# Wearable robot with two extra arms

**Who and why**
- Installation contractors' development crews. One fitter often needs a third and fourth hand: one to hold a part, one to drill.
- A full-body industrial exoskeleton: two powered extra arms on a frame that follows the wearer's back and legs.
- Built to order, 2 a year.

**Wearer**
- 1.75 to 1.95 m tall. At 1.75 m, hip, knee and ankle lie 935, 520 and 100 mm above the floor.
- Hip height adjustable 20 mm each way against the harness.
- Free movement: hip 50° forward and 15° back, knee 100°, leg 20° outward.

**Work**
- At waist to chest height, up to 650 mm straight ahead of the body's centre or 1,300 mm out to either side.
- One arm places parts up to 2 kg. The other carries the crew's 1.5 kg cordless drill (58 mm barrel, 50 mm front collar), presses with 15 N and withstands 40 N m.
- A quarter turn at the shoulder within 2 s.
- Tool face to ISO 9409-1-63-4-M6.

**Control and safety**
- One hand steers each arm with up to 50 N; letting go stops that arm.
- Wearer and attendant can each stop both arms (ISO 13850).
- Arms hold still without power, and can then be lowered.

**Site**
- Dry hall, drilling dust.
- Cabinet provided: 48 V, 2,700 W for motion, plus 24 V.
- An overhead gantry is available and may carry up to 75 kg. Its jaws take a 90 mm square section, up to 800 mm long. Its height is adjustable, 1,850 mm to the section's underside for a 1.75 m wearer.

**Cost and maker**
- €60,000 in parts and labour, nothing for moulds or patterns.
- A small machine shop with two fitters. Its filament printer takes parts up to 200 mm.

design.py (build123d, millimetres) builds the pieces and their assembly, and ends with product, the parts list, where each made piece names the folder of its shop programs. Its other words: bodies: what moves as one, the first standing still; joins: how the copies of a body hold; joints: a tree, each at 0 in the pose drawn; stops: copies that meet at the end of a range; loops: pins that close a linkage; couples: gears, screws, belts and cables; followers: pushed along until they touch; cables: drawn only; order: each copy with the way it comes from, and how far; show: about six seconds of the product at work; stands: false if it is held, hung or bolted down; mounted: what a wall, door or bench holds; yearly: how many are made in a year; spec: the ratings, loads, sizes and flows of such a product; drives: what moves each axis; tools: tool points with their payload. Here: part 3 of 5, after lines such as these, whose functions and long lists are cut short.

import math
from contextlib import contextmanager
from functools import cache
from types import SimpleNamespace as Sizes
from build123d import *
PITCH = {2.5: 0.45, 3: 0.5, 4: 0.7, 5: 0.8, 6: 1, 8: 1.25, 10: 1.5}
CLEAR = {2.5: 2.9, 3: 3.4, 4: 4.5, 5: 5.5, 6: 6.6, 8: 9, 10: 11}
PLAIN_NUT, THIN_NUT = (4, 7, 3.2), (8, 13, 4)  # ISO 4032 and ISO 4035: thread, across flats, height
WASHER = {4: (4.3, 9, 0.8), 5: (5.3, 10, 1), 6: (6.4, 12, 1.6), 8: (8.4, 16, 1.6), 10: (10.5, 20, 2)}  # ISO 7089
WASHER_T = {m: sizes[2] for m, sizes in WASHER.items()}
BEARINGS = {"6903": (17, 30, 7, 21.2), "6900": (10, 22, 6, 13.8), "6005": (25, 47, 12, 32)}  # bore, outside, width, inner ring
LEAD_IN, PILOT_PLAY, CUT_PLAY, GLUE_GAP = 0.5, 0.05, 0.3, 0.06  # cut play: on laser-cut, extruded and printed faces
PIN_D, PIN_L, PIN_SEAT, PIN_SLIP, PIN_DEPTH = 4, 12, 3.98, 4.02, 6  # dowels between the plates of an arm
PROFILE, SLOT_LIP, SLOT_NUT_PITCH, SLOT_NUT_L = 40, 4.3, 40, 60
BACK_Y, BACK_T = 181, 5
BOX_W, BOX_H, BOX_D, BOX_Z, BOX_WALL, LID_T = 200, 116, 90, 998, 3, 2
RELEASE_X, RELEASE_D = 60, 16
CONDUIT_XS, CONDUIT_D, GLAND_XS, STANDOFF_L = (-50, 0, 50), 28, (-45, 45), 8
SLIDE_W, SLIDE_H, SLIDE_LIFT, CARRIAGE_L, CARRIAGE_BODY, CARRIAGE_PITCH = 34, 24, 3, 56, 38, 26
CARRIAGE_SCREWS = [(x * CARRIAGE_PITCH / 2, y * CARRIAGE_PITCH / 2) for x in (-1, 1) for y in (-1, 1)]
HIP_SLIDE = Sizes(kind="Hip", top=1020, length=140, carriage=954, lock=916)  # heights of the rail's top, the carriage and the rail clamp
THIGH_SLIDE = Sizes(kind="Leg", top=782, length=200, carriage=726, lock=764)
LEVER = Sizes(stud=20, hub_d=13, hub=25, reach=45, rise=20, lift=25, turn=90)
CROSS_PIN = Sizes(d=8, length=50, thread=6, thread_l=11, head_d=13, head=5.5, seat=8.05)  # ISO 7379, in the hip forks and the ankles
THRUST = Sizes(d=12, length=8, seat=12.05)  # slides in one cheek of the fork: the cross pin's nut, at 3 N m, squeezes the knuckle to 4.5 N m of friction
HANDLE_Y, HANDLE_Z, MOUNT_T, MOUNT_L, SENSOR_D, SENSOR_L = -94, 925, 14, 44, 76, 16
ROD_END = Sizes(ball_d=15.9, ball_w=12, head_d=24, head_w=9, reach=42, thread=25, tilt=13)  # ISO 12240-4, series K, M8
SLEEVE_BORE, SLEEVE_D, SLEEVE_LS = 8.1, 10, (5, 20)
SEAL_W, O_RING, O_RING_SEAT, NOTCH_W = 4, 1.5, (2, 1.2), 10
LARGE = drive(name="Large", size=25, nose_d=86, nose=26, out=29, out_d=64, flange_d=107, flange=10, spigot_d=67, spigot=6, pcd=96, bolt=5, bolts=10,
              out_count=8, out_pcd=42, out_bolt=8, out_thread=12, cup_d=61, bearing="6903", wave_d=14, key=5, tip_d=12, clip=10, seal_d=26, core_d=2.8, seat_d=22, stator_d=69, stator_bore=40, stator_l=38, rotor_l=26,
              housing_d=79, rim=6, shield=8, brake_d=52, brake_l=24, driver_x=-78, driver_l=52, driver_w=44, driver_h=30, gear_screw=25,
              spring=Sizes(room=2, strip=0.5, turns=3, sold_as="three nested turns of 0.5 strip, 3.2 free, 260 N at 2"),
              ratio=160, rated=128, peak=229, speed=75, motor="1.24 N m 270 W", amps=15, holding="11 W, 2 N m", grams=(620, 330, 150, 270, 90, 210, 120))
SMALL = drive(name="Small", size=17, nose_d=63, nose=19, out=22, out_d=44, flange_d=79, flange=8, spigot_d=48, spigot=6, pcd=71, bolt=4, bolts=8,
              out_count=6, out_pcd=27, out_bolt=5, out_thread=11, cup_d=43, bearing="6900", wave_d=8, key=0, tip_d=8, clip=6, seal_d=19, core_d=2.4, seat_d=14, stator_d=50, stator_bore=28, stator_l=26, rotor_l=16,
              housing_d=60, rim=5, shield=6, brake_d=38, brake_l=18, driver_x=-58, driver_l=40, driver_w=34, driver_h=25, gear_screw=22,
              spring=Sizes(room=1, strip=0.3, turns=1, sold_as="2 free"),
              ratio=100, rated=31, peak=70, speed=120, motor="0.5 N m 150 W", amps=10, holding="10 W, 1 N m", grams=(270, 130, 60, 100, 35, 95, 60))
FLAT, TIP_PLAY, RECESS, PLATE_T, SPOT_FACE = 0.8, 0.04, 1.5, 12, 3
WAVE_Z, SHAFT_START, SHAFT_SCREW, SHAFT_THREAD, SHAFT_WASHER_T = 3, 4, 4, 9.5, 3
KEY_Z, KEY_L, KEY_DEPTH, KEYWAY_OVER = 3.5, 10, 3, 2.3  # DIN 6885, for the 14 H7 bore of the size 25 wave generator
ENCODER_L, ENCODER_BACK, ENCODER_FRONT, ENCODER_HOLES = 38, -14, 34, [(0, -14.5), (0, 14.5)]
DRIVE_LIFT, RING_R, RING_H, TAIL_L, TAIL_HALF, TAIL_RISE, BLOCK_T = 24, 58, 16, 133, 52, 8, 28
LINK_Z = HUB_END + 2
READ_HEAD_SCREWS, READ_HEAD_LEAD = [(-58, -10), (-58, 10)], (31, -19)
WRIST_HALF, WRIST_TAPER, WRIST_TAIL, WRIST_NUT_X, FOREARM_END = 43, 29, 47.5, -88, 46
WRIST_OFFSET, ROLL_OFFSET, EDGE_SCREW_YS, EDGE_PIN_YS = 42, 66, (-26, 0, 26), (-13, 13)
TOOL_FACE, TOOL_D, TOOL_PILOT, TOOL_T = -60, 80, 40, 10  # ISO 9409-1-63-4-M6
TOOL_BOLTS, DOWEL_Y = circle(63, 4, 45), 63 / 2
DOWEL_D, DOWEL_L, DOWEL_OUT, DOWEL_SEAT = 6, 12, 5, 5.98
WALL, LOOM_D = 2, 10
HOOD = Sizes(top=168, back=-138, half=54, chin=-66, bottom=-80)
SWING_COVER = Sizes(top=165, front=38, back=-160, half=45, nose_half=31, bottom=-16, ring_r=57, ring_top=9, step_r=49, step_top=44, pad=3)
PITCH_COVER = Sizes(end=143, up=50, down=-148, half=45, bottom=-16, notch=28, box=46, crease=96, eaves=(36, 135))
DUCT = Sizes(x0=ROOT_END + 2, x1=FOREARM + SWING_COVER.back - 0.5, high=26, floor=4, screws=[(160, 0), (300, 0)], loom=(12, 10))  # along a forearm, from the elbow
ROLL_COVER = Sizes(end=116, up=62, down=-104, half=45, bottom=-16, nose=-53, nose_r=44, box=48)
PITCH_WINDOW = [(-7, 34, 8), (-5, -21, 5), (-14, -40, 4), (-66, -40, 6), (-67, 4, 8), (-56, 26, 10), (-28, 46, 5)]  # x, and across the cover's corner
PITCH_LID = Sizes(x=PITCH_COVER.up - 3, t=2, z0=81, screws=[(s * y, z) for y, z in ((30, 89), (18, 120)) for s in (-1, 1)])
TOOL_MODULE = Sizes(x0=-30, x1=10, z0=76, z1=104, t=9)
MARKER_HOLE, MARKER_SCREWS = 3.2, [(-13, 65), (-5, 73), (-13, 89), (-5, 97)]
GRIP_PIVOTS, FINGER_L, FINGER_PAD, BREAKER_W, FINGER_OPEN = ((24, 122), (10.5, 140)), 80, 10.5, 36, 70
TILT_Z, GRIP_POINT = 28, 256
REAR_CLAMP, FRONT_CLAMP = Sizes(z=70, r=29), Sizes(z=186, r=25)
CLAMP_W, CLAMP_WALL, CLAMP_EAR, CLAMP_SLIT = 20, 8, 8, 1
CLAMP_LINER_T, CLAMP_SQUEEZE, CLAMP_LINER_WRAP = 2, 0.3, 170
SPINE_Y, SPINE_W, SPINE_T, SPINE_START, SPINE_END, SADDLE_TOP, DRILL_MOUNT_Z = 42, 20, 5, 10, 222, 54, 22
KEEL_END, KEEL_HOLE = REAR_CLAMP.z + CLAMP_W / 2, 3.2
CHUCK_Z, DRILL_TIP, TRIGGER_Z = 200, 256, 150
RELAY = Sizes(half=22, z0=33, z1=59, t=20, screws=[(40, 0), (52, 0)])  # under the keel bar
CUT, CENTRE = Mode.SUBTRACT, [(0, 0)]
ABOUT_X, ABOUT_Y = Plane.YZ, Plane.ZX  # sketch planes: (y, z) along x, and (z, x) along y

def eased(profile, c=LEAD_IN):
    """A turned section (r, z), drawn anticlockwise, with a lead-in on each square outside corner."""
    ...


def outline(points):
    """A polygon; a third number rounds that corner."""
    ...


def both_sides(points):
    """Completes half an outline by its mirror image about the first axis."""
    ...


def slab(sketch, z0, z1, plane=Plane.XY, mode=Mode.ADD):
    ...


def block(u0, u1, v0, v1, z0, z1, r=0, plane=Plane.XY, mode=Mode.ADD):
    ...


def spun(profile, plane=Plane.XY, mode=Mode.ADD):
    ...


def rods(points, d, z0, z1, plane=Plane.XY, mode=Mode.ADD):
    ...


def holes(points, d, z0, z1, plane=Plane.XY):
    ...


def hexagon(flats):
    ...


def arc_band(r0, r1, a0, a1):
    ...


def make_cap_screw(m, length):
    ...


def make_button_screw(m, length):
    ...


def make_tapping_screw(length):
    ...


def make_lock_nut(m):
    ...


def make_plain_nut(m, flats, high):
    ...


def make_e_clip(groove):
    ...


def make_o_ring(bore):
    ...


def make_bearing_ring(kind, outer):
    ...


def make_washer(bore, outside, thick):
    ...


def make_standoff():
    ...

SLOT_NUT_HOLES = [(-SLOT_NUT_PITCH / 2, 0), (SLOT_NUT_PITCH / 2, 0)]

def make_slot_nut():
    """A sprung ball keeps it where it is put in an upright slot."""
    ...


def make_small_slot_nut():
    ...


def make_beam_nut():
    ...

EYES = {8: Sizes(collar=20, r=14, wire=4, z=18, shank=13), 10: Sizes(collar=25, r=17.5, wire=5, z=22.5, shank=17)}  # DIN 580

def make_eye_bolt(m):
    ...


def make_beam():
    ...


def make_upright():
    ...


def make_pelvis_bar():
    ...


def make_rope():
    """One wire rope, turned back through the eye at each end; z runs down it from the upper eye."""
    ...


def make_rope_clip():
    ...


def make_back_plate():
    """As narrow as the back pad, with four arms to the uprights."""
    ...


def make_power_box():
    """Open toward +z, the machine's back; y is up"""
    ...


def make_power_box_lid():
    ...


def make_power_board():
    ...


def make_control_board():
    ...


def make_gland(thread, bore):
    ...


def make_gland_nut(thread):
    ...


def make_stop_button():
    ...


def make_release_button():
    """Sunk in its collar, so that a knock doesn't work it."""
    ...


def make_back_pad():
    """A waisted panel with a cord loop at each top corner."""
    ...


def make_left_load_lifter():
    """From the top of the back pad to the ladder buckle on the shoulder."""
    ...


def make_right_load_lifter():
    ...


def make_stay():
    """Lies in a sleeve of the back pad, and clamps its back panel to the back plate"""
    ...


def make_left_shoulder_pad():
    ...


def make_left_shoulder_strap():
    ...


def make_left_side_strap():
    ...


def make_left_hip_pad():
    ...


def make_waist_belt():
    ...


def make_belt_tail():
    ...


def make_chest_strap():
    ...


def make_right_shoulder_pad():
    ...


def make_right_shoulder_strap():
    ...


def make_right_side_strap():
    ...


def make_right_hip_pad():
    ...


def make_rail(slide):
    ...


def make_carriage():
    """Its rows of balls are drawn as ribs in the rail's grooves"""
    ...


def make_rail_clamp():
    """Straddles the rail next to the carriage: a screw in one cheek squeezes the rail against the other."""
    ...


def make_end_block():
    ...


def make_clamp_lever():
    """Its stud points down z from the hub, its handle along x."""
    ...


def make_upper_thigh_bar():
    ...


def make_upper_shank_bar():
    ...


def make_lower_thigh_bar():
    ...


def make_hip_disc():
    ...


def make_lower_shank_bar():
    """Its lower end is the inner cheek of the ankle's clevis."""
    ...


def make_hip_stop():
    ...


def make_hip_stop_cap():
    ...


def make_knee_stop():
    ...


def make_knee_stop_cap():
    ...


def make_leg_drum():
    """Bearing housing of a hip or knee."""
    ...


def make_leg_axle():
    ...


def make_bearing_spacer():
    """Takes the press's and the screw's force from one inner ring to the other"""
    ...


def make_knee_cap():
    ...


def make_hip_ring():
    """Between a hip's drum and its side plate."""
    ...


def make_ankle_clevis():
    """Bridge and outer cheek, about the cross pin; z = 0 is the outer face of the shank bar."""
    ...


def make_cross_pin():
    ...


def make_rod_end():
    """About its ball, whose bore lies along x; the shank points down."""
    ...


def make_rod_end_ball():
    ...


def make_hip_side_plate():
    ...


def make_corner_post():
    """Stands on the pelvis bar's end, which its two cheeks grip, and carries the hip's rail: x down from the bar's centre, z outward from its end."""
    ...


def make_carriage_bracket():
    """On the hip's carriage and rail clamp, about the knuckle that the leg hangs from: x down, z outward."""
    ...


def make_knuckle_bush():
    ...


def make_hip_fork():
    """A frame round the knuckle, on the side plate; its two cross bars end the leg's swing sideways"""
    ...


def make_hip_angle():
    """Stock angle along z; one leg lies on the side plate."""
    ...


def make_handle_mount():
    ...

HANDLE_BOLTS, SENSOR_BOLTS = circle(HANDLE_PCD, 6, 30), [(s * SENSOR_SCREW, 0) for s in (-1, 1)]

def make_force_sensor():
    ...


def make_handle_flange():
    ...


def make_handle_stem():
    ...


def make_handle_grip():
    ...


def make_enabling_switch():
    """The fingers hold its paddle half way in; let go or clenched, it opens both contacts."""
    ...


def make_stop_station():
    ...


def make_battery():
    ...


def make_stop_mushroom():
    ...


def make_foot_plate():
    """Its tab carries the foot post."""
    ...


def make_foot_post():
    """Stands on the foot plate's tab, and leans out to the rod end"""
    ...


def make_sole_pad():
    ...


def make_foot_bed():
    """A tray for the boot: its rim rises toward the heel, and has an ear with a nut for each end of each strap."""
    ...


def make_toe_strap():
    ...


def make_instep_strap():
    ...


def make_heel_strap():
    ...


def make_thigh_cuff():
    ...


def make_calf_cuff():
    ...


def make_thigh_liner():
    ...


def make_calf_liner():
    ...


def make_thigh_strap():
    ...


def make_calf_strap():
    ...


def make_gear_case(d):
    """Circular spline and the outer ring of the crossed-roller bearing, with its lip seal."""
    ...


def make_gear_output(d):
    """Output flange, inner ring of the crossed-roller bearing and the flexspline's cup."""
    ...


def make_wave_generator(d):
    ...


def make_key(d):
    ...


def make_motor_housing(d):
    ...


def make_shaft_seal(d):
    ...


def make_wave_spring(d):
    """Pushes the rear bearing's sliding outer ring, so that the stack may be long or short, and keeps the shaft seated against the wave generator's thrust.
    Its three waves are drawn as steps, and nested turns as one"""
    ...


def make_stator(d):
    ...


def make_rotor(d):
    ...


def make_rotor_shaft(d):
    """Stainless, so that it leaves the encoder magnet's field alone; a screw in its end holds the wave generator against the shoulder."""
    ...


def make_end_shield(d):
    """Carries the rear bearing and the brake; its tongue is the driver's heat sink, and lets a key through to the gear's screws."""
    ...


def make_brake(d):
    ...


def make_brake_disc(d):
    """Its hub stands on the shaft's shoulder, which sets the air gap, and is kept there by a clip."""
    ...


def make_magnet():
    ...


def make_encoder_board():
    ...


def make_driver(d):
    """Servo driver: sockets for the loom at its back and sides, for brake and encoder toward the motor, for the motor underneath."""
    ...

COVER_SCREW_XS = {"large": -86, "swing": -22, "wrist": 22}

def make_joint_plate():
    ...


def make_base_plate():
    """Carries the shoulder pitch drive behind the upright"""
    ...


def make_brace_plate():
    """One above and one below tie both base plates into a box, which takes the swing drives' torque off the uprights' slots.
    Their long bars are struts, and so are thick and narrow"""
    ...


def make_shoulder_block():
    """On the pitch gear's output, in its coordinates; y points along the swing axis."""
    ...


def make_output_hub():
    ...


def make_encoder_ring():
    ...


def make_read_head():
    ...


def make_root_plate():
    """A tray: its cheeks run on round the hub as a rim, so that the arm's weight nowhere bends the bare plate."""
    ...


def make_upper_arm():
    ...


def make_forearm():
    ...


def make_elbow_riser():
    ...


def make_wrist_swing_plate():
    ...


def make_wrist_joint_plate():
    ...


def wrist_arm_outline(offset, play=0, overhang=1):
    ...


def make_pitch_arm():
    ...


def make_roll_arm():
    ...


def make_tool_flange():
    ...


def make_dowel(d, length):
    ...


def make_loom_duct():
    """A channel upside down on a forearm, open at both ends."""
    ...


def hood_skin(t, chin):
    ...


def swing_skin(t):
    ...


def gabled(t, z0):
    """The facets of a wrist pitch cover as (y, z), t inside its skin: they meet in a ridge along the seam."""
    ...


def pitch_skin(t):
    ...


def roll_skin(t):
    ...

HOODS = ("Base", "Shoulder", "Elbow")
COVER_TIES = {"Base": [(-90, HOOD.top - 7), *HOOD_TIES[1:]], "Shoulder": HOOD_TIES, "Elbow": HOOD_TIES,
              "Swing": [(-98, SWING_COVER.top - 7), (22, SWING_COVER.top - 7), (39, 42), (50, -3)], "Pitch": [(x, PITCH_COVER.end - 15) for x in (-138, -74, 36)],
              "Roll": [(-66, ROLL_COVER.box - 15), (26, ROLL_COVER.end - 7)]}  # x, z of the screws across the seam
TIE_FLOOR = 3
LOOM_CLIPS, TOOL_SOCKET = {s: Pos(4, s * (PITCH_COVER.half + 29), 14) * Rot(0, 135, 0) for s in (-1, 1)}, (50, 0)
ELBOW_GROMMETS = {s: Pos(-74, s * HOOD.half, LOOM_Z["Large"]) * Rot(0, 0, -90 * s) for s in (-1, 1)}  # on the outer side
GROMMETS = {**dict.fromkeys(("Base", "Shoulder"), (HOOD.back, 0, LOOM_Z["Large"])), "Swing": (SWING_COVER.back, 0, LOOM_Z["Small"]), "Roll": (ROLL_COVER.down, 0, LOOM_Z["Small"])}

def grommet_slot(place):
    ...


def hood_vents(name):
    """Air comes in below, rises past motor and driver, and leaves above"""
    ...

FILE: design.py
@cache
def cover(name):
    """The whole cover, with its openings and the bosses for the screws across its seam."""
    skin = {"Swing": swing_skin, "Pitch": pitch_skin, "Roll": roll_skin}.get(name, lambda t: hood_skin(t, name != "Base"))
    outside, edge_screw = skin(0), [(-PLATE_T / 2, COVER_SCREW_XS["large" if name in HOODS else "swing" if name == "Swing" else "wrist"])]
    with BuildPart() as ties:
        rods([(z, x) for x, z in COVER_TIES[name]], 11, -80, 80, ABOUT_Y)
        for s in (-1, 1) if name == "Swing" else ():
            rods(edge_screw, 13, s * WRIST_HALF, s * 80, ABOUT_Y)
        if name == "Pitch":
            block(PITCH_LID.x - 6, PITCH_COVER.up, -60, 60, PITCH_LID.z0 - 3, PITCH_COVER.end)
        add(outside, mode=Mode.INTERSECT)
    with BuildPart() as part:
        add(outside)
        add(skin(WALL), mode=CUT)
        add(ties.part)
        holes(edge_screw, CLEAR[4], -60, 60, ABOUT_Y)
        if name in HOODS:
            block(HOOD.chin - 9, HOOD.chin + 1, -TAIL_HALF, TAIL_HALF, -PLATE_T - 0.3, RING_H + 1, mode=CUT)
            top, back = (0, HOOD.back - 1) if name == "Base" else (TAIL_RISE, -TAIL_L - CUT_PLAY)
            block(-TAIL_HALF, TAIL_HALF, -PLATE_T - CUT_PLAY, top + CUT_PLAY, back, -100, plane=ABOUT_X, mode=CUT)
            hood_vents(name)
        if name == "Pitch":
            block(PITCH_LID.x, PITCH_COVER.up, -60, 60, PITCH_LID.z0 - 1, PITCH_COVER.end, mode=CUT)
            holes(PITCH_LID.screws, 2.3, PITCH_LID.x - 6, PITCH_LID.x, ABOUT_X)
            slab(wrist_arm_outline(WRIST_OFFSET, 0.5, 9), 0, PLATE_T, Plane((WRIST_TAIL - CUT_PLAY, 0, WRIST_OFFSET), (0, 0, -1), (1, 0, 0)), CUT)
            block(WRIST_TAIL - 1.5, PITCH_COVER.up, -60, 60, PITCH_COVER.bottom, PITCH_COVER.notch, mode=CUT)
        if name == "Shoulder":
            holes([(0, -DRIVE_LIFT)], LARGE.nose_d + 3, HOOD.back - 1, -TAIL_L + 2, ABOUT_X)
        if name == "Elbow":
            block(-PROFILE / 2 - 0.5, PROFILE / 2 + 0.5, LINK_Z - 0.5, LINK_Z + PROFILE + 0.5, HOOD.back - 1, HOOD.back + 4, 2, ABOUT_X, CUT)
        if name in ("Shoulder", "Elbow"):
            holes([READ_HEAD_LEAD], 6, HOOD.chin - 4, HOOD.chin + 1, ABOUT_X)
        if name in ("Swing", "Pitch"):
            holes([(0, 0)], SMALL.nose_d + 3, -20, -PLATE_T)
        if name == "Swing":
            back = SWING_COVER.back
            for s in (-1, 1):
                holes(edge_screw, 8.5, s * SWING_COVER.half, s * 80, ABOUT_Y)
            block(-PROFILE / 2 - 0.5, PROFILE / 2 + 0.5, -0.5, PROFILE + 0.5, back - 1, back + 4, 2, ABOUT_X, CUT)
            block(WALL - PROFILE / 2, PROFILE / 2 - WALL, PROFILE / 2, PROFILE + DUCT.high - 2 * WALL, back - 1, back + 4, 2, ABOUT_X, CUT)
            holes(MARKER_SCREWS, 2.3, 30, 50, ABOUT_X)
        if name == "Roll":
            holes([(0, ROLL_OFFSET)], SMALL.nose_d + 3, ROLL_COVER.up - WALL - 1, ROLL_COVER.up + 1, ABOUT_X)
        if name in GROMMETS:
            grommet_slot(Pos(GROMMETS[name]))
    return part.part


def make_cover_half(name, side):
    """side 1 takes the screws' heads, side -1 their threads."""
    ties = [(z, x) for x, z in COVER_TIES[name]]
    with BuildPart() as part:
        add(cover(name))
        split(bisect_by=ABOUT_Y, keep=Keep.TOP if side > 0 else Keep.BOTTOM)
        if side > 0:
            holes(ties, 3.2, 0, TIE_FLOOR, ABOUT_Y)
            holes(ties, 7, TIE_FLOOR, 80, ABOUT_Y)
        else:
            holes(ties, 2.3, -12, 0, ABOUT_Y)
    return part.part


def make_open_pitch_cover(side):
    """The half with the window over its corner, two ribs above that, and a horn with the clip for the loom."""
    c, corner = PITCH_COVER, Plane((0, side * 40, 120), (1, 0, 0), (0, side, 1))
    with BuildPart() as part:
        add(make_cover_half("Pitch", side))
        slab(outline([(x, side * v, r) for x, v, r in PITCH_WINDOW]), -44, 20, corner, CUT)
        for x in (-2, 3):
            slab(outline([(side * y, c.end - drop) for y, drop in ((2, 1.5), (2, -2), (26, 3), (26, 6.8))]), x - 1, x + 1, ABOUT_X)
        slab(outline([(side * (c.half + y), z) for y, z in ((-1, 2), (16, 8), (16, 20), (-1, 58))]), -1, 11, ABOUT_X)
        with Locations(LOOM_CLIPS[side]):
            Cylinder(16, 22)
            Cylinder(12, 22, mode=CUT)
    return part.part


def make_pitch_lid():
    """Screwed across the seam on top of a wrist pitch cover; x and y are the cover's y and z."""
    with BuildPart() as part:
        slab(gabled(3, PITCH_LID.z0), 0, PITCH_LID.t)
        holes(PITCH_LID.screws, MARKER_HOLE, 0, PITCH_LID.t)
    return part.part


def make_tool_module():
    """On the inside of a roll cover."""
    m, wall = TOOL_MODULE, WALL - ROLL_COVER.half
    with BuildPart() as part:
        block(m.z0, m.z1, m.x0, m.x1, wall, wall + m.t, 2, ABOUT_Y)
    return part.part


def make_elbow_loom_cover(side):
    with BuildPart() as part:
        add(make_cover_half("Elbow", side))
        grommet_slot(ELBOW_GROMMETS[side])
    return part.part


def make_socket_cover():
    with BuildPart() as part:
        add(make_cover_half("Roll", -1))
        holes([TOOL_SOCKET], 8 + CUT_PLAY, -60, 0, ABOUT_Y)
    return part.part


def make_grommet():
    """Stretched round two looms in a cover's slot; x = 0 is the outside of the wall, and its inner bead pushes through."""
    with BuildPart() as part:
        for x0, x1, lip in ((-2, 0, 2), (0, WALL, 0), (WALL, WALL + 2, 0.8)):
            block(-20 - lip, 20 + lip, -9 - lip, 9 + lip, x0, x1, 8.9 + lip, ABOUT_X)
        holes([(-9, 0), (9, 0)], LOOM_D, -2, WALL + 2, ABOUT_X)
    return part.part


def make_tool_socket():
    """An angled M8 plug in its panel socket; z points out of the cover."""
    with BuildPart() as part:
        spun([(0, -8), (4, -8), (4, 0), (6, 0), (6, 18, 2), (0, 18)])
        spun([(0, 0), (5, 0), (5, 20), (3.5, 28), (0, 28)], Plane((0, 0, 12), z_dir=(1, 0, 0)))
    return part.part


def make_socket_nut():
    with BuildPart() as part:
        slab(hexagon(10), 0, 3)
        holes(CENTRE, 8, 0, 3)
    return part.part


MARKER = Sizes(t=2, x=SWING_COVER.front + SWING_COVER.pad, y0=-45, y1=0, z0=57, z1=105, fin=146, fin_w=16, depth=26, r=2)


def make_marker_bracket():
    """A bent plate on the front of the left wrist cover."""
    m = MARKER
    with BuildPart() as part:
        slab(outline([(m.x, m.y1), (m.x, m.y0 + m.t, m.r), (m.x - m.depth, m.y0 + m.t), (m.x - m.depth, m.y0), (m.x + m.t, m.y0, m.r + m.t), (m.x + m.t, m.y1)]), m.z0, m.z1)
        block(m.x - m.depth, m.x - m.depth + m.fin_w, m.y0, m.y0 + m.t, m.z1, m.fin)
        holes(MARKER_SCREWS, MARKER_HOLE, m.x, m.x + m.t, ABOUT_X)
    return part.part


# ======== Gripper (OnRobot RG6) and the breaker that it holds; the fingers open along x
def make_gripper_bracket():
    with BuildPart() as part:
        spun(eased([(0, -3), (TOOL_PILOT / 2 - PILOT_PLAY, -3), (TOOL_PILOT / 2 - PILOT_PLAY, 0), (37.5, 0), (37.5, 5), (0, 5)]))
        for s in (-1, 1):
            slab(outline([(-15, 5), (15, 5), (15, TILT_Z + 10, 6), (-15, TILT_Z + 10, 6)]), *sorted((s * 24, s * 30)), ABOUT_X)
        holes([(0, TILT_Z)], CLEAR[6], -30, 30, ABOUT_X)
        holes(TOOL_BOLTS, CLEAR[6], 0, 5)
        holes([(0, DOWEL_Y)], DOWEL_D + PILOT_PLAY, 0, 5)
    return part.part


def make_gripper_body():
    head = GRIP_PIVOTS[0][1]
    with BuildPart() as part:
        slab(outline(both_sides([(13, 30, 5), (66, 30, 60), (head - 12, 42, 40), (head + 22, 42, 24), (head + 42, 14, 20)])), -21, 21, ABOUT_Y)
        fillet(part.edges().group_by(Axis.Y)[0] + part.edges().group_by(Axis.Y)[-1], 3)
        for s in (-1, 1):
            block(-15.2, 15.2, 0, TILT_Z + 10.2, *sorted((s * 24, s * 31)), plane=ABOUT_X, mode=CUT)
            holes([(0, TILT_Z)], 6, s * 12, s * 24, ABOUT_X)
        block(head - 12, head + 50, -50, 50, -15.2, 15.2, plane=ABOUT_Y, mode=CUT)
        rods([(z, s * x) for x, z in GRIP_PIVOTS for s in (-1, 1)], 5, -16, 16, ABOUT_Y)
        rods([(0, 62)], 11, 28, 38, ABOUT_X)
    return part.part


def finger_link(half, wide):
    """About its pivot, along z."""
    with BuildPart() as part:
        block(-half, FINGER_L + half, -half, half, -wide, wide, half - 0.1, ABOUT_Y)
        block(FINGER_L - 16, FINGER_L + 10, -10, 10, -9.2, 9.2, plane=ABOUT_Y, mode=CUT)
        holes([(0, 0), (FINGER_L, 0)], 5.1, -wide, wide, ABOUT_Y)
    return part.part


def make_outer_link():
    with BuildPart() as part:
        add(finger_link(6.5, 15))
        block(-10, 10, 8, FINGER_L - 19, 5, 7, 6, ABOUT_X, CUT)
    return part.part


def make_inner_link():
    """Its hub meshes with the other finger's."""
    with BuildPart() as part:
        add(finger_link(5, 12))
        rods([(0, 0)], 2 * GRIP_PIVOTS[1][0] - 0.4, -12, 12, ABOUT_Y)
        holes([(0, 0)], 5.1, -12, 12, ABOUT_Y)
    return part.part


def make_finger_switch():
    with BuildPart() as part:
        block(-10, 10, 8, FINGER_L - 19, 5, 7.5, 6, ABOUT_X)
    return part.part


KNUCKLE = tuple(a - b for a, b in zip(*GRIP_PIVOTS))


def make_fingertip():
    """About the inner link's knuckle."""
    x, z = KNUCKLE
    with BuildPart() as part:
        slab(outline([(z - 7, x + 1, 3), (z - 2, x + 7, 3), (8, 6), (16, -1), (52, -1, 2), (52, -6), (10, -6), (-4, -5, 3)]), -9, 9, ABOUT_Y)
        rods([(0, 0)], 5, -12, 12, ABOUT_Y)
        rods([(z, x)], 5, -15, 15, ABOUT_Y)
        holes([(0, 32), (0, 44)], 3.4, -4, 0, ABOUT_X)
    return part.part


def make_finger_pad():
    with BuildPart() as part:
        slab(outline([(-12.5, 20, 2), (12.5, 20, 2), (12.5, 57, 12), (-12.5, 57, 12)]), -FINGER_PAD, -6, ABOUT_X)
    return part.part


def make_breaker():
    with BuildPart() as part:
        slab(outline([(-41, 0, 1), (-18, 0), (-18, 4), (18, 4), (18, 0), (41, 0, 1), (41, 46, 1), (23, 46), (23, 64, 1), (-23, 64, 1), (-23, 46), (-41, 46, 1)]), -BREAKER_W / 2, BREAKER_W / 2, ABOUT_X)
        rods([(-12, 69)], 8, -16, 16, ABOUT_X)
        block(-15, -9, 62, 69, -14, 14, plane=ABOUT_X)
        holes([(x, y) for x in (-9, 9) for y in (-32, 32)], 7, 40, 46)
        for s in (-1, 1):
            holes([(y, z) for y, z in ((-26, 10), (26, 10), (-30, 41), (30, 41), (-18, 57), (18, 57))], 3, s * (BREAKER_W / 2 - 1), s * BREAKER_W, ABOUT_X)
            block(-0.4, 0.4, *sorted((s * 40, s * 42)), 0, 46, mode=CUT)
    return part.part


# ======== Drill and its holder; y points to the spine bar
def make_drill_body():
    with BuildPart() as part:
        spun([(0, 38), (REAR_CLAMP.r, 38, 9), (REAR_CLAMP.r, 142), (0, 142)])
        for s in (-1, 1):
            for z in (46, 51, 56):
                block(*sorted((s * 26, s * 30)), -9, 9, z - 1.2, z + 1.2, mode=CUT)
    return part.part

def make_drill_gearcase():
    with BuildPart() as part:
        spun([(0, 142), (REAR_CLAMP.r - 1, 142), (REAR_CLAMP.r - 1, 164, 6), (FRONT_CLAMP.r, 172), (FRONT_CLAMP.r, CHUCK_Z - 1, 1.5), (6.05, CHUCK_Z - 1), (6.05, CHUCK_Z - 22),
              (9.05, CHUCK_Z - 22), (9.05, CHUCK_Z - 27), (0, CHUCK_Z - 27)])
        block(-7, 7, 24, REAR_CLAMP.r + 3, 146, 162, 2)
    return part.part


GRIP_ROWS = [(-20, 118, 20, 28), (-42, 114, 17, 24), (-70, 108, 18, 25), (-98, 104, 16, 22), (-112, 108, 20, 30), (-122, 120, 27, 44)]  # y, centre z, half across, half along


def make_drill_handle():
    with BuildPart() as part:
        for y, z, across, along in GRIP_ROWS:
            with BuildSketch(ABOUT_Y.offset(y)):
                with Locations((z, 0)):
                    Ellipse(along, across)
        loft()
        block(-6, 6, -58, -34, 128, TRIGGER_Z, 4)
        holes([(0, 0)], 2 * REAR_CLAMP.r, 0, 200)
    return part.part


def make_trigger_tie():
    """Round the drill's handle, it holds the trigger down, so that the relay starts and stops the drill"""
    y, z, across, along = GRIP_ROWS[1]
    with BuildPart() as part:
        for t, mode in ((1.4, Mode.ADD), (0, CUT)):
            with BuildSketch() as loop:
                with Locations((z, 0)):
                    Ellipse(along + t, across + t)
                add(outline(both_sides([(z + 10, across - 1.6 + t), (TRIGGER_Z + t, 6 + t, t)])))
            slab(loop.sketch, y - 4.8, y, ABOUT_Y, mode)
        block(z - along - 6, z - along - 0.6, -3.5, 3.5, y - 6, y + 1.2, 1, ABOUT_Y)
        add(make_drill_handle(), mode=CUT)
    return part.part


def make_drill_foot():
    top = GRIP_ROWS[-1][0]
    with BuildPart() as part:
        block(72, 184, -38, 38, top - 24, top, 16, ABOUT_Y)
        chamfer(part.faces().sort_by(Axis.Y)[-1].edges(), 7)
    return part.part


def make_belt_hook():
    top = GRIP_ROWS[-1][0]
    with BuildPart() as part:
        block(top - 20, top + 26, 120, 144, 38, 40.5, 9, ABOUT_X)
        block(top - 10, top + 23.5, 122.5, 141.5, 38, 40.5, 6.5, ABOUT_X, CUT)
    return part.part


def make_drill_relay():
    with BuildPart() as part:
        block(RELAY.z0, RELAY.z1, -RELAY.half, RELAY.half, SPINE_T, SPINE_T + RELAY.t, 3, ABOUT_Y)
        holes(RELAY.screws, CLEAR[3], SPINE_T, SPINE_T + RELAY.t, ABOUT_Y)
    return part.part


def make_drill_chuck():
    with BuildPart() as part:
        spun([(0, CHUCK_Z - 26.9), (9, CHUCK_Z - 26.9), (9, CHUCK_Z - 22.1), (6, CHUCK_Z - 22.1), (6, CHUCK_Z), (21, CHUCK_Z, 1), (21, 232, 8), (17, 243), (13, 244), (11, 250),
              (6, 251), (4, DRILL_TIP), (1.5, DRILL_TIP), (1.5, 240), (0, 240)])
    return part.part


SPINE_SCREWS = [(0, -5), (0, 5)]


def saddle():
    """The block that the spine bar runs through."""
    block(-19, 19, SPINE_Y - 10, SADDLE_TOP, -CLAMP_W / 2, CLAMP_W / 2, 4)
    block(-SPINE_W / 2 - CUT_PLAY, SPINE_W / 2 + CUT_PLAY, SPINE_Y - 2 * CUT_PLAY, SPINE_Y + SPINE_T, -CLAMP_W, CLAMP_W, mode=CUT)
    holes(SPINE_SCREWS, CLEAR[4], SPINE_Y, SADDLE_TOP, ABOUT_Y)


def keel_seat(turn):
    """A groove for the keel bar, which shares the drill's torque with the spine"""
    plane, half = Plane.XY.rotated((0, 0, turn)), (SPINE_W + CUT_PLAY) / 2
    block(-16, 16, SPINE_Y - 12, SPINE_Y + SPINE_T, -CLAMP_W / 2, CLAMP_W / 2, 2, plane)
    block(-half, half, SPINE_Y, SADDLE_TOP, -CLAMP_W, CLAMP_W, plane=plane, mode=CUT)
    holes(SPINE_SCREWS, 2.3, SPINE_Y - 9.5, SPINE_Y, Plane(Location(plane) * Location(ABOUT_Y)))


def clamp_screws(c):
    return [(0, s * (c.r + CLAMP_WALL + 6)) for s in (-1, 1)]


def clamp_half(c, upper):
    reach = c.r + CLAMP_WALL + 14
    with BuildPart() as part:
        rods([(0, 0)], 2 * (c.r + CLAMP_WALL), -CLAMP_W / 2, CLAMP_W / 2)
        block(-CLAMP_W / 2, CLAMP_W / 2, -reach, reach, 0, CLAMP_SLIT / 2 + CLAMP_EAR, 7, ABOUT_Y)
        split(bisect_by=ABOUT_Y.offset(CLAMP_SLIT / 2))
        if upper:
            block(-16, 16, c.r - 4, SPINE_Y - 4, -CLAMP_W / 2, CLAMP_W / 2)
            saddle()
        elif c is REAR_CLAMP:
            keel_seat(0)
        holes(CENTRE, 2 * (c.r + CLAMP_LINER_T - CLAMP_SQUEEZE), -CLAMP_W, CLAMP_W)
        holes(clamp_screws(c), CLEAR[5], 0, CLAMP_EAR + 1, ABOUT_Y)
    return part.part


def make_clamp_liner(c):
    inside = c.r - CLAMP_SQUEEZE
    with BuildPart() as part:
        slab(arc_band(inside, inside + CLAMP_LINER_T, 90 - CLAMP_LINER_WRAP / 2, 90 + CLAMP_LINER_WRAP / 2), -CLAMP_W / 2, CLAMP_W / 2)
    return part.part


def make_rear_clamp():
    return clamp_half(REAR_CLAMP, True)


def make_rear_clamp_cap():
    return clamp_half(REAR_CLAMP, False)


def make_front_clamp():
    return clamp_half(FRONT_CLAMP, True)


def make_front_clamp_cap():
    return clamp_half(FRONT_CLAMP, False)


def make_drill_mount():
    """About the middle of its saddle."""
    face = -DRILL_MOUNT_Z
    with BuildPart() as part:
        block(-30, 30, -30, 30, face, face + 10, 7)
        rib = [(SPINE_Y - 1, face), (SPINE_Y - 1, CLAMP_W / 2), (24, CLAMP_W / 2), (8, face + 10)]
        slab(outline(rib + [(-y, z) for y, z in reversed(rib)]), -16, 16, ABOUT_X)
        saddle()
        keel_seat(180)
        holes(TOOL_BOLTS, CLEAR[6], face, face + 10)
        holes([(0, DOWEL_Y)], DOWEL_D + CUT_PLAY, face, face + DOWEL_OUT + 1)
    return part.part


def make_spine_bar():
    with BuildPart() as part:
        block(-SPINE_W / 2, SPINE_W / 2, 0, SPINE_T, SPINE_START, SPINE_END)
        holes([(z, x) for z in (DRILL_MOUNT_Z, REAR_CLAMP.z, FRONT_CLAMP.z) for _, x in SPINE_SCREWS], 4, 0, SPINE_T, ABOUT_Y)
    return part.part


KEEL_SCREWS = [(z, x) for z in (DRILL_MOUNT_Z, REAR_CLAMP.z) for _, x in SPINE_SCREWS]


def make_keel_bar():
    with BuildPart() as part:
        block(-SPINE_W / 2, SPINE_W / 2, 0, SPINE_T, SPINE_START, KEEL_END)
        holes(KEEL_SCREWS, KEEL_HOLE, 0, SPINE_T, ABOUT_Y)
        holes(RELAY.screws, 3, 0, SPINE_T, ABOUT_Y)
    return part.part


# ======== Parts list
SHAPES, PIECES = {}, {}
ALU, SHEET_ALU, PROFILE_ALU = "aluminium 6061-T6", "aluminium 5052-H32", "aluminium 6063-T6"
BRIGHT, BLACK_ALU, BLACK, RED, TEAL = "aluminium", "#1b1b1d anodised", "#161618 plastic", "#d3202c plastic", "#11858c plastic"


def made(name, function, material, finish, *given, **more):
    SHAPES[name] = lambda: function(*given)
    PIECES[name] = {"folder": name.lower().replace(" ", "_"), "material": material, "finish": finish, **more}


def bought(name, function, sold_as, *given, **more):
    SHAPES[name] = lambda: function(*given)
    PIECES[name] = {"bought": sold_as, **more}
    return name


def threads(points, m, z0, z1, plane=Plane.XY, male=False, pitch=None):
    return [{"male": male, "d": m, "pitch": pitch or PITCH[m], "from": list(plane.from_local_coords((*p, z0))), "to": list(plane.from_local_coords((*p, z1)))} for p in points]


def cap(m, length):
    return bought(f"Screw M{m}x{length}", make_cap_screw, f"ISO4762 M{m}x{length}", m, length, finish="blackened steel" if (m, length) == (5, 12) else "zinc steel")


def button(m, length):
    return bought(f"Button screw M{m}x{length}", make_button_screw, f"ISO7380 M{m}x{length}", m, length, finish="zinc steel")


def tapping(length):
    return bought(f"Tapping screw {int(length)}", make_tapping_screw, f"TAPPING 2.9x{length}", length)


def nut(m):
    return bought(f"Lock nut M{m}", make_lock_nut, f"ISO10511 M{m}", m)


def washer(m):
    return bought(f"Washer M{m}", make_washer, f"ISO7089 M{m}", *WASHER[m])


for kind in BEARINGS:
    bought(f"Bearing {kind} inner ring", make_bearing_ring, f"BEARING {kind}", kind, False)
    bought(f"Bearing {kind} outer ring", make_bearing_ring, f"BEARING {kind}", kind, True)
bought("Dowel", make_dowel, f"ISO2338 {DOWEL_D}x{DOWEL_L}", DOWEL_D, DOWEL_L)
bought("Link dowel", make_dowel, f"ISO2338 {PIN_D}x{PIN_L}", PIN_D, PIN_L)
bought("Nut M4", make_plain_nut, "ISO4032 M4", *PLAIN_NUT)
bought("Thin nut M8", make_plain_nut, "ISO4035 M8", *THIN_NUT)
bought("Slot nut", make_slot_nut, "double slot nut with spring ball for slot 8, 2 x M8", material="steel", finish="zinc steel", threads=threads(SLOT_NUT_HOLES, 8, 0, -6.5))
bought("Small slot nut", make_small_slot_nut, "slot nut for slot 8, M4", material="steel", finish="zinc steel", threads=threads(CENTRE, 4, 0, -6.5))
bought("Beam nut", make_beam_nut, "slot nut for slot 10, M10", material="steel", finish="zinc steel", threads=threads(CENTRE, 10, 0, -7))
for m, e in EYES.items():
    bought(f"Eye bolt M{m}", make_eye_bolt, f"DIN 580 eye bolt M{m}", m, material="steel", finish="zinc steel", threads=threads(CENTRE, m, 0, -e.shank, male=True))
bought("Rope", make_rope, "wire rope 4 mm, 7 x 19, galvanised", material="steel", finish="zinc steel", grams=48)
bought("Rope clip", make_rope_clip, "DIN 741 wire rope clip for 4 mm rope", material="steel", finish="zinc steel", grams=12)
made("Beam", make_beam, PROFILE_ALU, BRIGHT)
made("Upright", make_upright, PROFILE_ALU, BRIGHT)
for name, function in (("Pelvis bar", make_pelvis_bar), ("Upper arm", make_upper_arm), ("Forearm", make_forearm)):
    made(name, function, PROFILE_ALU, BLACK_ALU)
for name, function in (("Back plate", make_back_plate), ("Corner post", make_corner_post), ("Hip side plate", make_hip_side_plate), ("Hip angle", make_hip_angle),
                       ("Hip disc", make_hip_disc), ("Hip stop cap", make_hip_stop_cap), ("Knee stop cap", make_knee_stop_cap), ("Knee cap", make_knee_cap),
                       ("Leg drum", make_leg_drum), ("Leg axle", make_leg_axle), ("Upper thigh bar", make_upper_thigh_bar), ("Lower thigh bar", make_lower_thigh_bar),
                       ("Upper shank bar", make_upper_shank_bar), ("Lower shank bar", make_lower_shank_bar), ("Rail clamp", make_rail_clamp), ("End block", make_end_block),
                       ("Carriage bracket", make_carriage_bracket), ("Hip fork", make_hip_fork), ("Hip ring", make_hip_ring),
                       ("Ankle clevis", make_ankle_clevis), ("Foot post", make_foot_post), ("Foot plate", make_foot_plate),
                       ("Handle mount", make_handle_mount), ("Handle flange", make_handle_flange), ("Handle stem", make_handle_stem), ("Output hub", make_output_hub),
                       ("Tool flange", make_tool_flange), ("Spine bar", make_spine_bar), ("Keel bar", make_keel_bar), ("Stay", make_stay),
                       ("Bearing spacer", make_bearing_spacer), ("Brace plate", make_brace_plate)):
    made(name, function, ALU, BRIGHT)
for name, function in (("Base plate", make_base_plate), ("Joint plate", make_joint_plate), ("Shoulder block", make_shoulder_block), ("Root plate", make_root_plate),
                       ("Elbow riser", make_elbow_riser), ("Wrist swing plate", make_wrist_swing_plate), ("Wrist joint plate", make_wrist_joint_plate),
                       ("Pitch arm", make_pitch_arm), ("Roll arm", make_roll_arm)):
    made(name, function, ALU, BLACK_ALU)
made("Hip stop", make_hip_stop, "acetal (POM)", BLACK)
made("Knee stop", make_knee_stop, "acetal (POM)", BLACK)
made("Sole pad", make_sole_pad, "rubber", "#cf2b3d rubber")
made("Foot bed", make_foot_bed, "PA12", RED)
made("Thigh cuff", make_thigh_cuff, "PA12", BLACK)
made("Calf cuff", make_calf_cuff, "PA12", BLACK)
made("Thigh liner", make_thigh_liner, "foam", "#4f9fd0 rubber")
made("Calf liner", make_calf_liner, "foam", "#4f9fd0 rubber")
made("Power box", make_power_box, "PA12", BLACK)
made("Power box lid", make_power_box_lid, SHEET_ALU, BRIGHT)
made("Power board", make_power_board, "FR4", "green")
made("Control board", make_control_board, "FR4", "green")
made("Encoder board", make_encoder_board, "FR4", "green")
made("Marker bracket", make_marker_bracket, SHEET_ALU, "#2a2a2a paint")
made("Pitch lid", make_pitch_lid, SHEET_ALU, "#2a2a2a paint")
for name in COVER_TIES:
    made(f"{name} cover A", make_cover_half, "PA12", BLACK, name, 1)
    made(f"{name} cover B", make_cover_half, "PA12", BLACK, name, -1)
for letter, side in (("A", 1), ("B", -1)):
    made(f"Open pitch cover {letter}", make_open_pitch_cover, "PA12", BLACK, side)
    made(f"Elbow loom cover {letter}", make_elbow_loom_cover, "PA12", BLACK, side)
made("Socket cover", make_socket_cover, "PA12", BLACK)
made("Loom duct", make_loom_duct, "PA12", BLACK)
for name, function in (("Drill mount", make_drill_mount), ("Rear clamp", make_rear_clamp), ("Rear clamp cap", make_rear_clamp_cap),
                       ("Front clamp", make_front_clamp), ("Front clamp cap", make_front_clamp_cap)):
    made(name, function, "PETG", TEAL)
made("Rear clamp liner", make_clamp_liner, "rubber", "#8fc3ea rubber", REAR_CLAMP)
made("Front clamp liner", make_clamp_liner, "rubber", "#8fc3ea rubber", FRONT_CLAMP)

for d in (LARGE, SMALL):
    gear = f"strain wave reducer CSG-{d.size}-{d.ratio}-2UH-LW with crossed-roller bearing and seal" + ", ordered with a flatted bore" * (not d.key)
    motor, brake = f"frameless brushless motor {d.stator_d} mm, 48 V {d.motor}", f"power-off brake with permanent magnet, 24 V {d.holding}"
    for part, function, sold_as, finish, grams, more in zip(
            ("gear case", "gear output", "wave generator", "stator", "rotor", "brake"),
            (make_gear_case, make_gear_output, make_wave_generator, make_stator, make_rotor, make_brake),
            (gear, gear, gear, motor, motor, brake), ("steel", "steel", "steel", "copper", "blackened steel", "blackened steel"), d.grams,
            ({}, {"threads": threads(d.out_bolts, d.out_bolt, -d.out, d.out_thread - d.out)}, {}, {}, {},
             {"threads": threads(ENCODER_HOLES, 3, d.brake_z + d.brake_l, d.brake_z + d.brake_l - 7.5)})):
        bought(f"{d.name} {part}", function, sold_as, d, material="steel", finish=finish, grams=grams, **more)
    bought(f"{d.name} brake disc", make_brake_disc, brake, d, material="steel", finish="steel", grams=d.grams[5] // 10)
    bought(f"{d.name} driver", make_driver, f"CANopen servo driver 48 V {d.amps} A, logic 24 V, with two-channel safe torque off, brake output and brake release input", d,
           material="aluminium", finish="#202226 plastic", grams=d.grams[6])
    for name, bore in (("O-ring", d.spigot_d), ("bearing O-ring", d.race)):
        bought(f"{d.name} {name}", make_o_ring, f"ORING {bore}x{O_RING}", bore, material="rubber NBR")
    bought(f"{d.name} shaft seal", make_shaft_seal, f"radial shaft seal {d.bore} x {d.seal_d} x {SEAL_W}", d, material="rubber NBR", finish="#141416 rubber")
    bought(f"{d.name} wave spring", make_wave_spring, f"wave spring washer for a {d.race} mm bearing, {d.spring.sold_as}", d, material="spring steel", finish="blackened steel", flexible=True)
    bought(f"{d.name} hub clip", make_e_clip, f"DIN6799 {d.clip}", d.clip)
    made(f"{d.name} motor housing", make_motor_housing, ALU, BRIGHT, d)
    made(f"{d.name} end shield", make_end_shield, ALU, BRIGHT, d)
    made(f"{d.name} rotor shaft", make_rotor_shaft, "stainless steel 303", "steel", d)
for part, grams in (("gear case", 940), ("gear output", 410), ("wave generator", 150)):
    SHAPES[f"Base {part}"], light = SHAPES[f"Large {part}"], PIECES[f"Large {part}"]
    PIECES[f"Base {part}"] = {**light, "bought": light["bought"].replace("-LW", ""), "grams": grams}
bought("Key", make_key, f"DIN 6885 A parallel key {LARGE.key} x {LARGE.key} x {KEY_L}", LARGE, material="steel", finish="steel")
bought("Tool module", make_tool_module, "CANopen tool module 24 V with RS-485 port, 2 A tool supply and two switched outputs", material="ABS", finish="#24507a plastic", grams=20)
bought("Drill relay", make_drill_relay, "relay module, two contacts in series for 18 V 70 A, two coils 24 V", material="PA6", finish=BLACK, grams=60)
bought("Encoder magnet", make_magnet, "MAGNET 4x3")  # magnetised across its diameter
bought("Shaft washer", make_washer, "shaft end washer 4.3 x 16 x 3", 4.3, 16, SHAFT_WASHER_T, material="steel", finish="zinc steel")
bought("Trigger tie", make_trigger_tie, "cable tie 4.8 x 200", material="PA6", finish=BLACK)
bought("Standoff", make_standoff, "hexagon standoff M3 x 8, male and female", material="brass", finish="brass",
       threads=threads(CENTRE, 3, 0, -6, male=True) + threads(CENTRE, 3, STANDOFF_L, 1.5))
bought("Encoder ring", make_encoder_ring, "magnetic ring scale 80 x 70 x 6, absolute", material="steel", finish="steel", grams=45)
bought("Read head", make_read_head, "read head for an absolute ring encoder, 5 V", material="ABS", finish="#2a8fd0 plastic", grams=12)
bought("Grommet", make_grommet, "split rubber grommet for two 10 mm cables", material="rubber", finish="#141416 rubber")
bought("Tool socket", make_tool_socket, "M8 panel socket with angled plug, 8 poles", material="PA6", finish="#3fae8a plastic", grams=12, threads=threads(CENTRE, 8, 0, -8, male=True, pitch=0.5))
bought("Socket nut", make_socket_nut, "panel nut M8 x 0.5", material="brass", finish="steel", threads=threads(CENTRE, 8, 0, 3, pitch=0.5))
for name, sold_as, thread, bore in (("Conduit", "fitting for NW23 corrugated conduit,", 32, CONDUIT_D), ("Loom", "cable gland", 20, LOOM_D), ("Lead", "cable gland", 12, 4)):
    bought(f"{name} gland", make_gland, f"{sold_as} M{thread} x 1.5", thread, bore + 0.4, material="PA6", finish=BLACK, threads=threads(CENTRE, thread, 0, -10, male=True, pitch=1.5))
    bought(f"{name} gland nut", make_gland_nut, f"lock nut M{thread} x 1.5", thread, material="PA6", finish=BLACK, threads=threads(CENTRE, thread, 0, 5, pitch=1.5))
bought("Stop button", make_stop_button, "emergency stop button 22 mm, two opening contacts, 24 V 3 A", material="PA6", finish=RED, grams=45, threads=threads(CENTRE, 22, 0, -14, male=True, pitch=1))
bought("Stop button nut", make_gland_nut, "ring nut M22 x 1", 22, material="PA6", finish=BLACK, threads=threads(CENTRE, 22, 0, 5, pitch=1))
STOP_STATION = "emergency stop station with flange, two opening contacts, 24 V 3 A"
bought("Stop station", make_stop_station, STOP_STATION, material="PA6", finish="#e8c21a plastic", grams=50)
bought("Stop mushroom", make_stop_mushroom, STOP_STATION, material="PA6", finish=RED, grams=10)
bought("Battery", make_battery, "NiMH battery 24 V 2 Ah with charger, in a flanged case", material="PA6", finish=BLACK, grams=700)
bought("Enabling switch", make_enabling_switch, "three-position enabling switch, two contacts, 24 V 1 A", material="PA6", finish="#2b2d30 plastic", grams=20)
bought("Release button", make_release_button, "push button 16 mm with collar, one closing contact, 24 V 1 A", material="PA6", finish="#2a6fd0 plastic", grams=10,
       threads=threads(CENTRE, RELEASE_D, 0, -10, male=True, pitch=1))
bought("Release button nut", make_gland_nut, "ring nut M16 x 1", RELEASE_D, material="PA6", finish=BLACK, threads=threads(CENTRE, RELEASE_D, 0, 5, pitch=1))
bought("Axle washer", make_washer, "washer 10.5 x 30 x 2.5", 10.5, 30, 2.5, material="steel", finish="zinc steel")
bought("Hip rail", make_rail, f"steel profile rail, size 15, {HIP_SLIDE.length} long", HIP_SLIDE, material="steel", finish="steel")
bought("Leg rail", make_rail, f"aluminium profile rail with steel raceways, size 15, {THIGH_SLIDE.length} long", THIGH_SLIDE, material="aluminium", finish="steel", grams=114)
for name, material, grams in (("Hip carriage", "steel", 150), ("Leg carriage", "aluminium", 70)):
    bought(name, make_carriage, f"narrow {material} ball carriage, size 15", material=material, finish="#55585c paint", grams=grams, threads=threads(CARRIAGE_SCREWS, 4, SLIDE_H, SLIDE_H - 7))
bought("Clamp lever", make_clamp_lever, f"adjustable clamp lever {LEVER.reach} with stud M5 x {LEVER.stud}", material="steel", finish="#161618 paint", grams=35, threads=threads(CENTRE, 5, 0, -LEVER.stud, male=True))
bought("Knuckle bush", make_knuckle_bush, "flanged steel-backed bronze plain bearing 8 x 10 x 10", material="steel", finish="brass")
bought("Cross pin", make_cross_pin, "ISO 7379 shoulder screw 8 x 50, M6", material="steel", finish="steel",
       threads=threads(CENTRE, CROSS_PIN.thread, -CROSS_PIN.length, -CROSS_PIN.length - CROSS_PIN.thread_l, male=True))
BALL_JOINT = "rod end with ball joint, ISO 12240-4 series K, bore 8, male thread M8, preloaded fabric liner, friction torque 1 N m"
bought("Rod end", make_rod_end, BALL_JOINT, material="steel", finish="zinc steel", threads=threads(CENTRE, 8, ROD_END.thread - ROD_END.reach, -ROD_END.reach, male=True))
bought("Rod end ball", make_rod_end_ball, BALL_JOINT, material="steel", finish="steel")
for name, d, length in (("Short sleeve", SLEEVE_D, SLEEVE_LS[0]), ("Long sleeve", SLEEVE_D, SLEEVE_LS[1]), ("Thrust sleeve", THRUST.d, THRUST.length)):
    bought(name, make_washer, f"spacer sleeve {SLEEVE_BORE} x {d} x {length}", SLEEVE_BORE, d, length, material="steel", finish="steel")
bought("Force sensor", make_force_sensor, "six-axis force and torque sensor 24 V, 200 N", material="aluminium", finish=BRIGHT, grams=150,
       threads=threads(HANDLE_BOLTS, 5, SENSOR_L, SENSOR_L - 9) + threads(SENSOR_BOLTS, 5, 0, 12))
bought("Handle grip", make_handle_grip, "rubber handle grip for a 20 mm bar, with a window for the switch", material="rubber", finish="#2b2d30 rubber")
for name, function in (("Toe strap", make_toe_strap), ("Instep strap", make_instep_strap), ("Heel strap", make_heel_strap), ("Thigh strap", make_thigh_strap), ("Calf strap", make_calf_strap)):
    bought(name, function, f"webbing {name.lower()} with buckle", material="fabric", finish="#1c1c1e rubber")
HARNESS = {"Back pad": (make_back_pad, "#3a3b40 rubber", 450), "Left shoulder pad": (make_left_shoulder_pad, "#d8232d rubber", 70), "Right shoulder pad": (make_right_shoulder_pad, "#d8232d rubber", 70),
           "Left shoulder strap": (make_left_shoulder_strap, "#1c1c1e rubber", 30), "Right shoulder strap": (make_right_shoulder_strap, "#1c1c1e rubber", 30),
           "Left load lifter": (make_left_load_lifter, "#6d7782 rubber", 10), "Right load lifter": (make_right_load_lifter, "#6d7782 rubber", 10),
           "Left side strap": (make_left_side_strap, "#1c1c1e rubber", 20), "Right side strap": (make_right_side_strap, "#1c1c1e rubber", 20),
           "Left hip pad": (make_left_hip_pad, "#d8232d rubber", 70), "Right hip pad": (make_right_hip_pad, "#d8232d rubber", 70),
           "Waist belt": (make_waist_belt, "#1c1c1e rubber", 60), "Belt tail": (make_belt_tail, "#1c1c1e rubber", 15), "Chest strap": (make_chest_strap, "#1c1c1e rubber", 20)}
for name, (function, finish, grams) in HARNESS.items():
    bought(name, function, "padded backpack harness with hip belt", material="fabric", finish=finish, grams=grams)
PIECES["Belt tail"]["flexible"] = True

GRIPPER, DRILL = "OnRobot RG6 servo gripper, 24 V 15 W motor and lead screw", "cordless drill: 18 V motor, gearbox, battery and 13 mm chuck"
bought("Gripper bracket", make_gripper_bracket, "tilt bracket for the RG6", material="aluminium", finish=BRIGHT, grams=110)
bought("Gripper body", make_gripper_body, GRIPPER, material="aluminium", finish=BRIGHT, grams=860, threads=sum((threads([(0, TILT_Z)], 6, s * 24, s * 12, ABOUT_X) for s in (-1, 1)), []))
for name, function, material, finish, grams in (
        ("Outer link", make_outer_link, "aluminium", BRIGHT, 55), ("Inner link", make_inner_link, "aluminium", "#5b6168 anodised", 40), ("Finger switch", make_finger_switch, "ABS", "#3c3d47 plastic", 5),
        ("Fingertip", make_fingertip, "aluminium", BRIGHT, 30), ("Finger pad", make_finger_pad, "rubber", "#43474d rubber", 10)):
    bought(name, function, GRIPPER, material=material, finish=finish, grams=grams)
bought("Breaker", make_breaker, "two-pole miniature circuit breaker, the work in hand", material="PA6", finish="#f2f2ee plastic", grams=210, prop=True)
for name, function, finish, grams in (("Drill body", make_drill_body, TEAL, 420), ("Drill gearcase", make_drill_gearcase, "#26282a plastic", 300), ("Drill handle", make_drill_handle, "#2b2d30 plastic", 170),
                                      ("Drill foot", make_drill_foot, TEAL, 380), ("Belt hook", make_belt_hook, "zinc steel", 10), ("Drill chuck", make_drill_chuck, "blackened steel", 230)):
    bought(name, function, DRILL, material="steel" if "steel" in finish else "PA6-GF30", finish=finish, grams=grams)


# ======== Putting it together: each call places copies and is one step of the order
PLACES, BODIES, JOINS, JOINTS, COUPLES, LOOPS, STOPS, DRIVES, TOOLS, CABLES = {}, {"frame": []}, [], [], [], [], [], [], [], []
STEPS = [[]]
OVER = Rot(180, 0, 0)
X, Y, Z = Vector(1, 0, 0), Vector(0, 1, 0), Vector(0, 0, 1)


def frame_at(origin, x_dir, z_dir):
    return Location(Plane(origin, x_dir, z_dir))


def point(frame, *p):
    return (frame * Pos(*p)).position


def heading(frame, *v):
    return (point(frame, *v) - frame.position).normalized()


def put(piece, body, *places, way=(0, 0, 1), travel=120, joined=None, to=None, along_with=False, **how):
    """way is in the first copy's own axes; along_with adds the copies to the step before, as parts of one unit."""
    names = [f"{piece}-{len(PLACES.setdefault(piece, [])) + k + 1}" for k in range(len(places))]
    PLACES[piece] += places
    BODIES.setdefault(body, []).extend(names)
    if along_with:
        STEPS[-1][-1]["put"] += names
    else:
        STEPS[-1].append({"put": list(names), **(how or {"from": list(heading(places[0], *way)), "travel": travel})})
    if joined:
        JOINS.extend([name, to, joined] for name in names)
    return names[0]


def fasten(piece, body, frame, points, z, under=False, **how):
    """Screws or nuts at points of a frame, bearing at height z."""
    return put(piece, body, *[frame * Pos(*p, z) * (OVER if under else Pos()) for p in points], **{"travel": 60, **how})


def bolt(screw, m, body, frame, points, z, under=False, **how):
    """Screws or nuts with a washer under each."""
    fasten(washer(m), body, frame, points, z, under, **how)
    return fasten(screw, body, frame, points, z + WASHER_T[m] * (-1 if under else 1), under, **how)


@contextmanager
def bench(name, way, travel, **how):
    """What is built aside, and then brought in as one."""
    STEPS.append([])
    yield
    steps = STEPS.pop()
    STEPS[-1] += [{"group": name, "steps": steps}, {"put": ["@" + name], **(how or {"from": list(way), "travel": travel})}]


def hinge(name, on, moves, at, axis, limits=None, **more):
    JOINTS.append({"name": name, "type": "hinge", "on": on, "moves": moves, "at": list(at), "axis": list(axis), **({"range": list(limits)} if limits else {}), **more})


def cable(d, finish, *stations):
    """Stations are (body, frame, point) or (body, frame, point, direction); a missing direction follows the neighbours."""
    points = [point(s[1], *s[2]) for s in stations]
    ways = [heading(s[1], *s[3]) if len(s) > 3 else ((points[k] - points[k - 1]).normalized() + (points[k + 1] - points[k]).normalized()).normalized() for k, s in enumerate(stations)]
    CABLES.append({"d": d, "finish": finish, "through": [[s[0], list(p), list(w)] for s, p, w in zip(stations, points, ways)]})


def bearing(kind, fixed, turning, place, way=(0, 0, 1)):
    return put(f"Bearing {kind} outer ring", fixed, place, way=way), put(f"Bearing {kind} inner ring", turning, place, along_with=True)


WORLD = Pos()
BOX = frame_at((0, BACK_Y + BACK_T, BOX_Z), -X, Y)
SOCKET = frame_at((TOOL_SOCKET[1], -ROLL_COVER.half, TOOL_SOCKET[0]), -Z, -Y)
MODULE_FACE = WALL - ROLL_COVER.half + TOOL_MODULE.t
SIDES = {"left": 1, "right": -1}
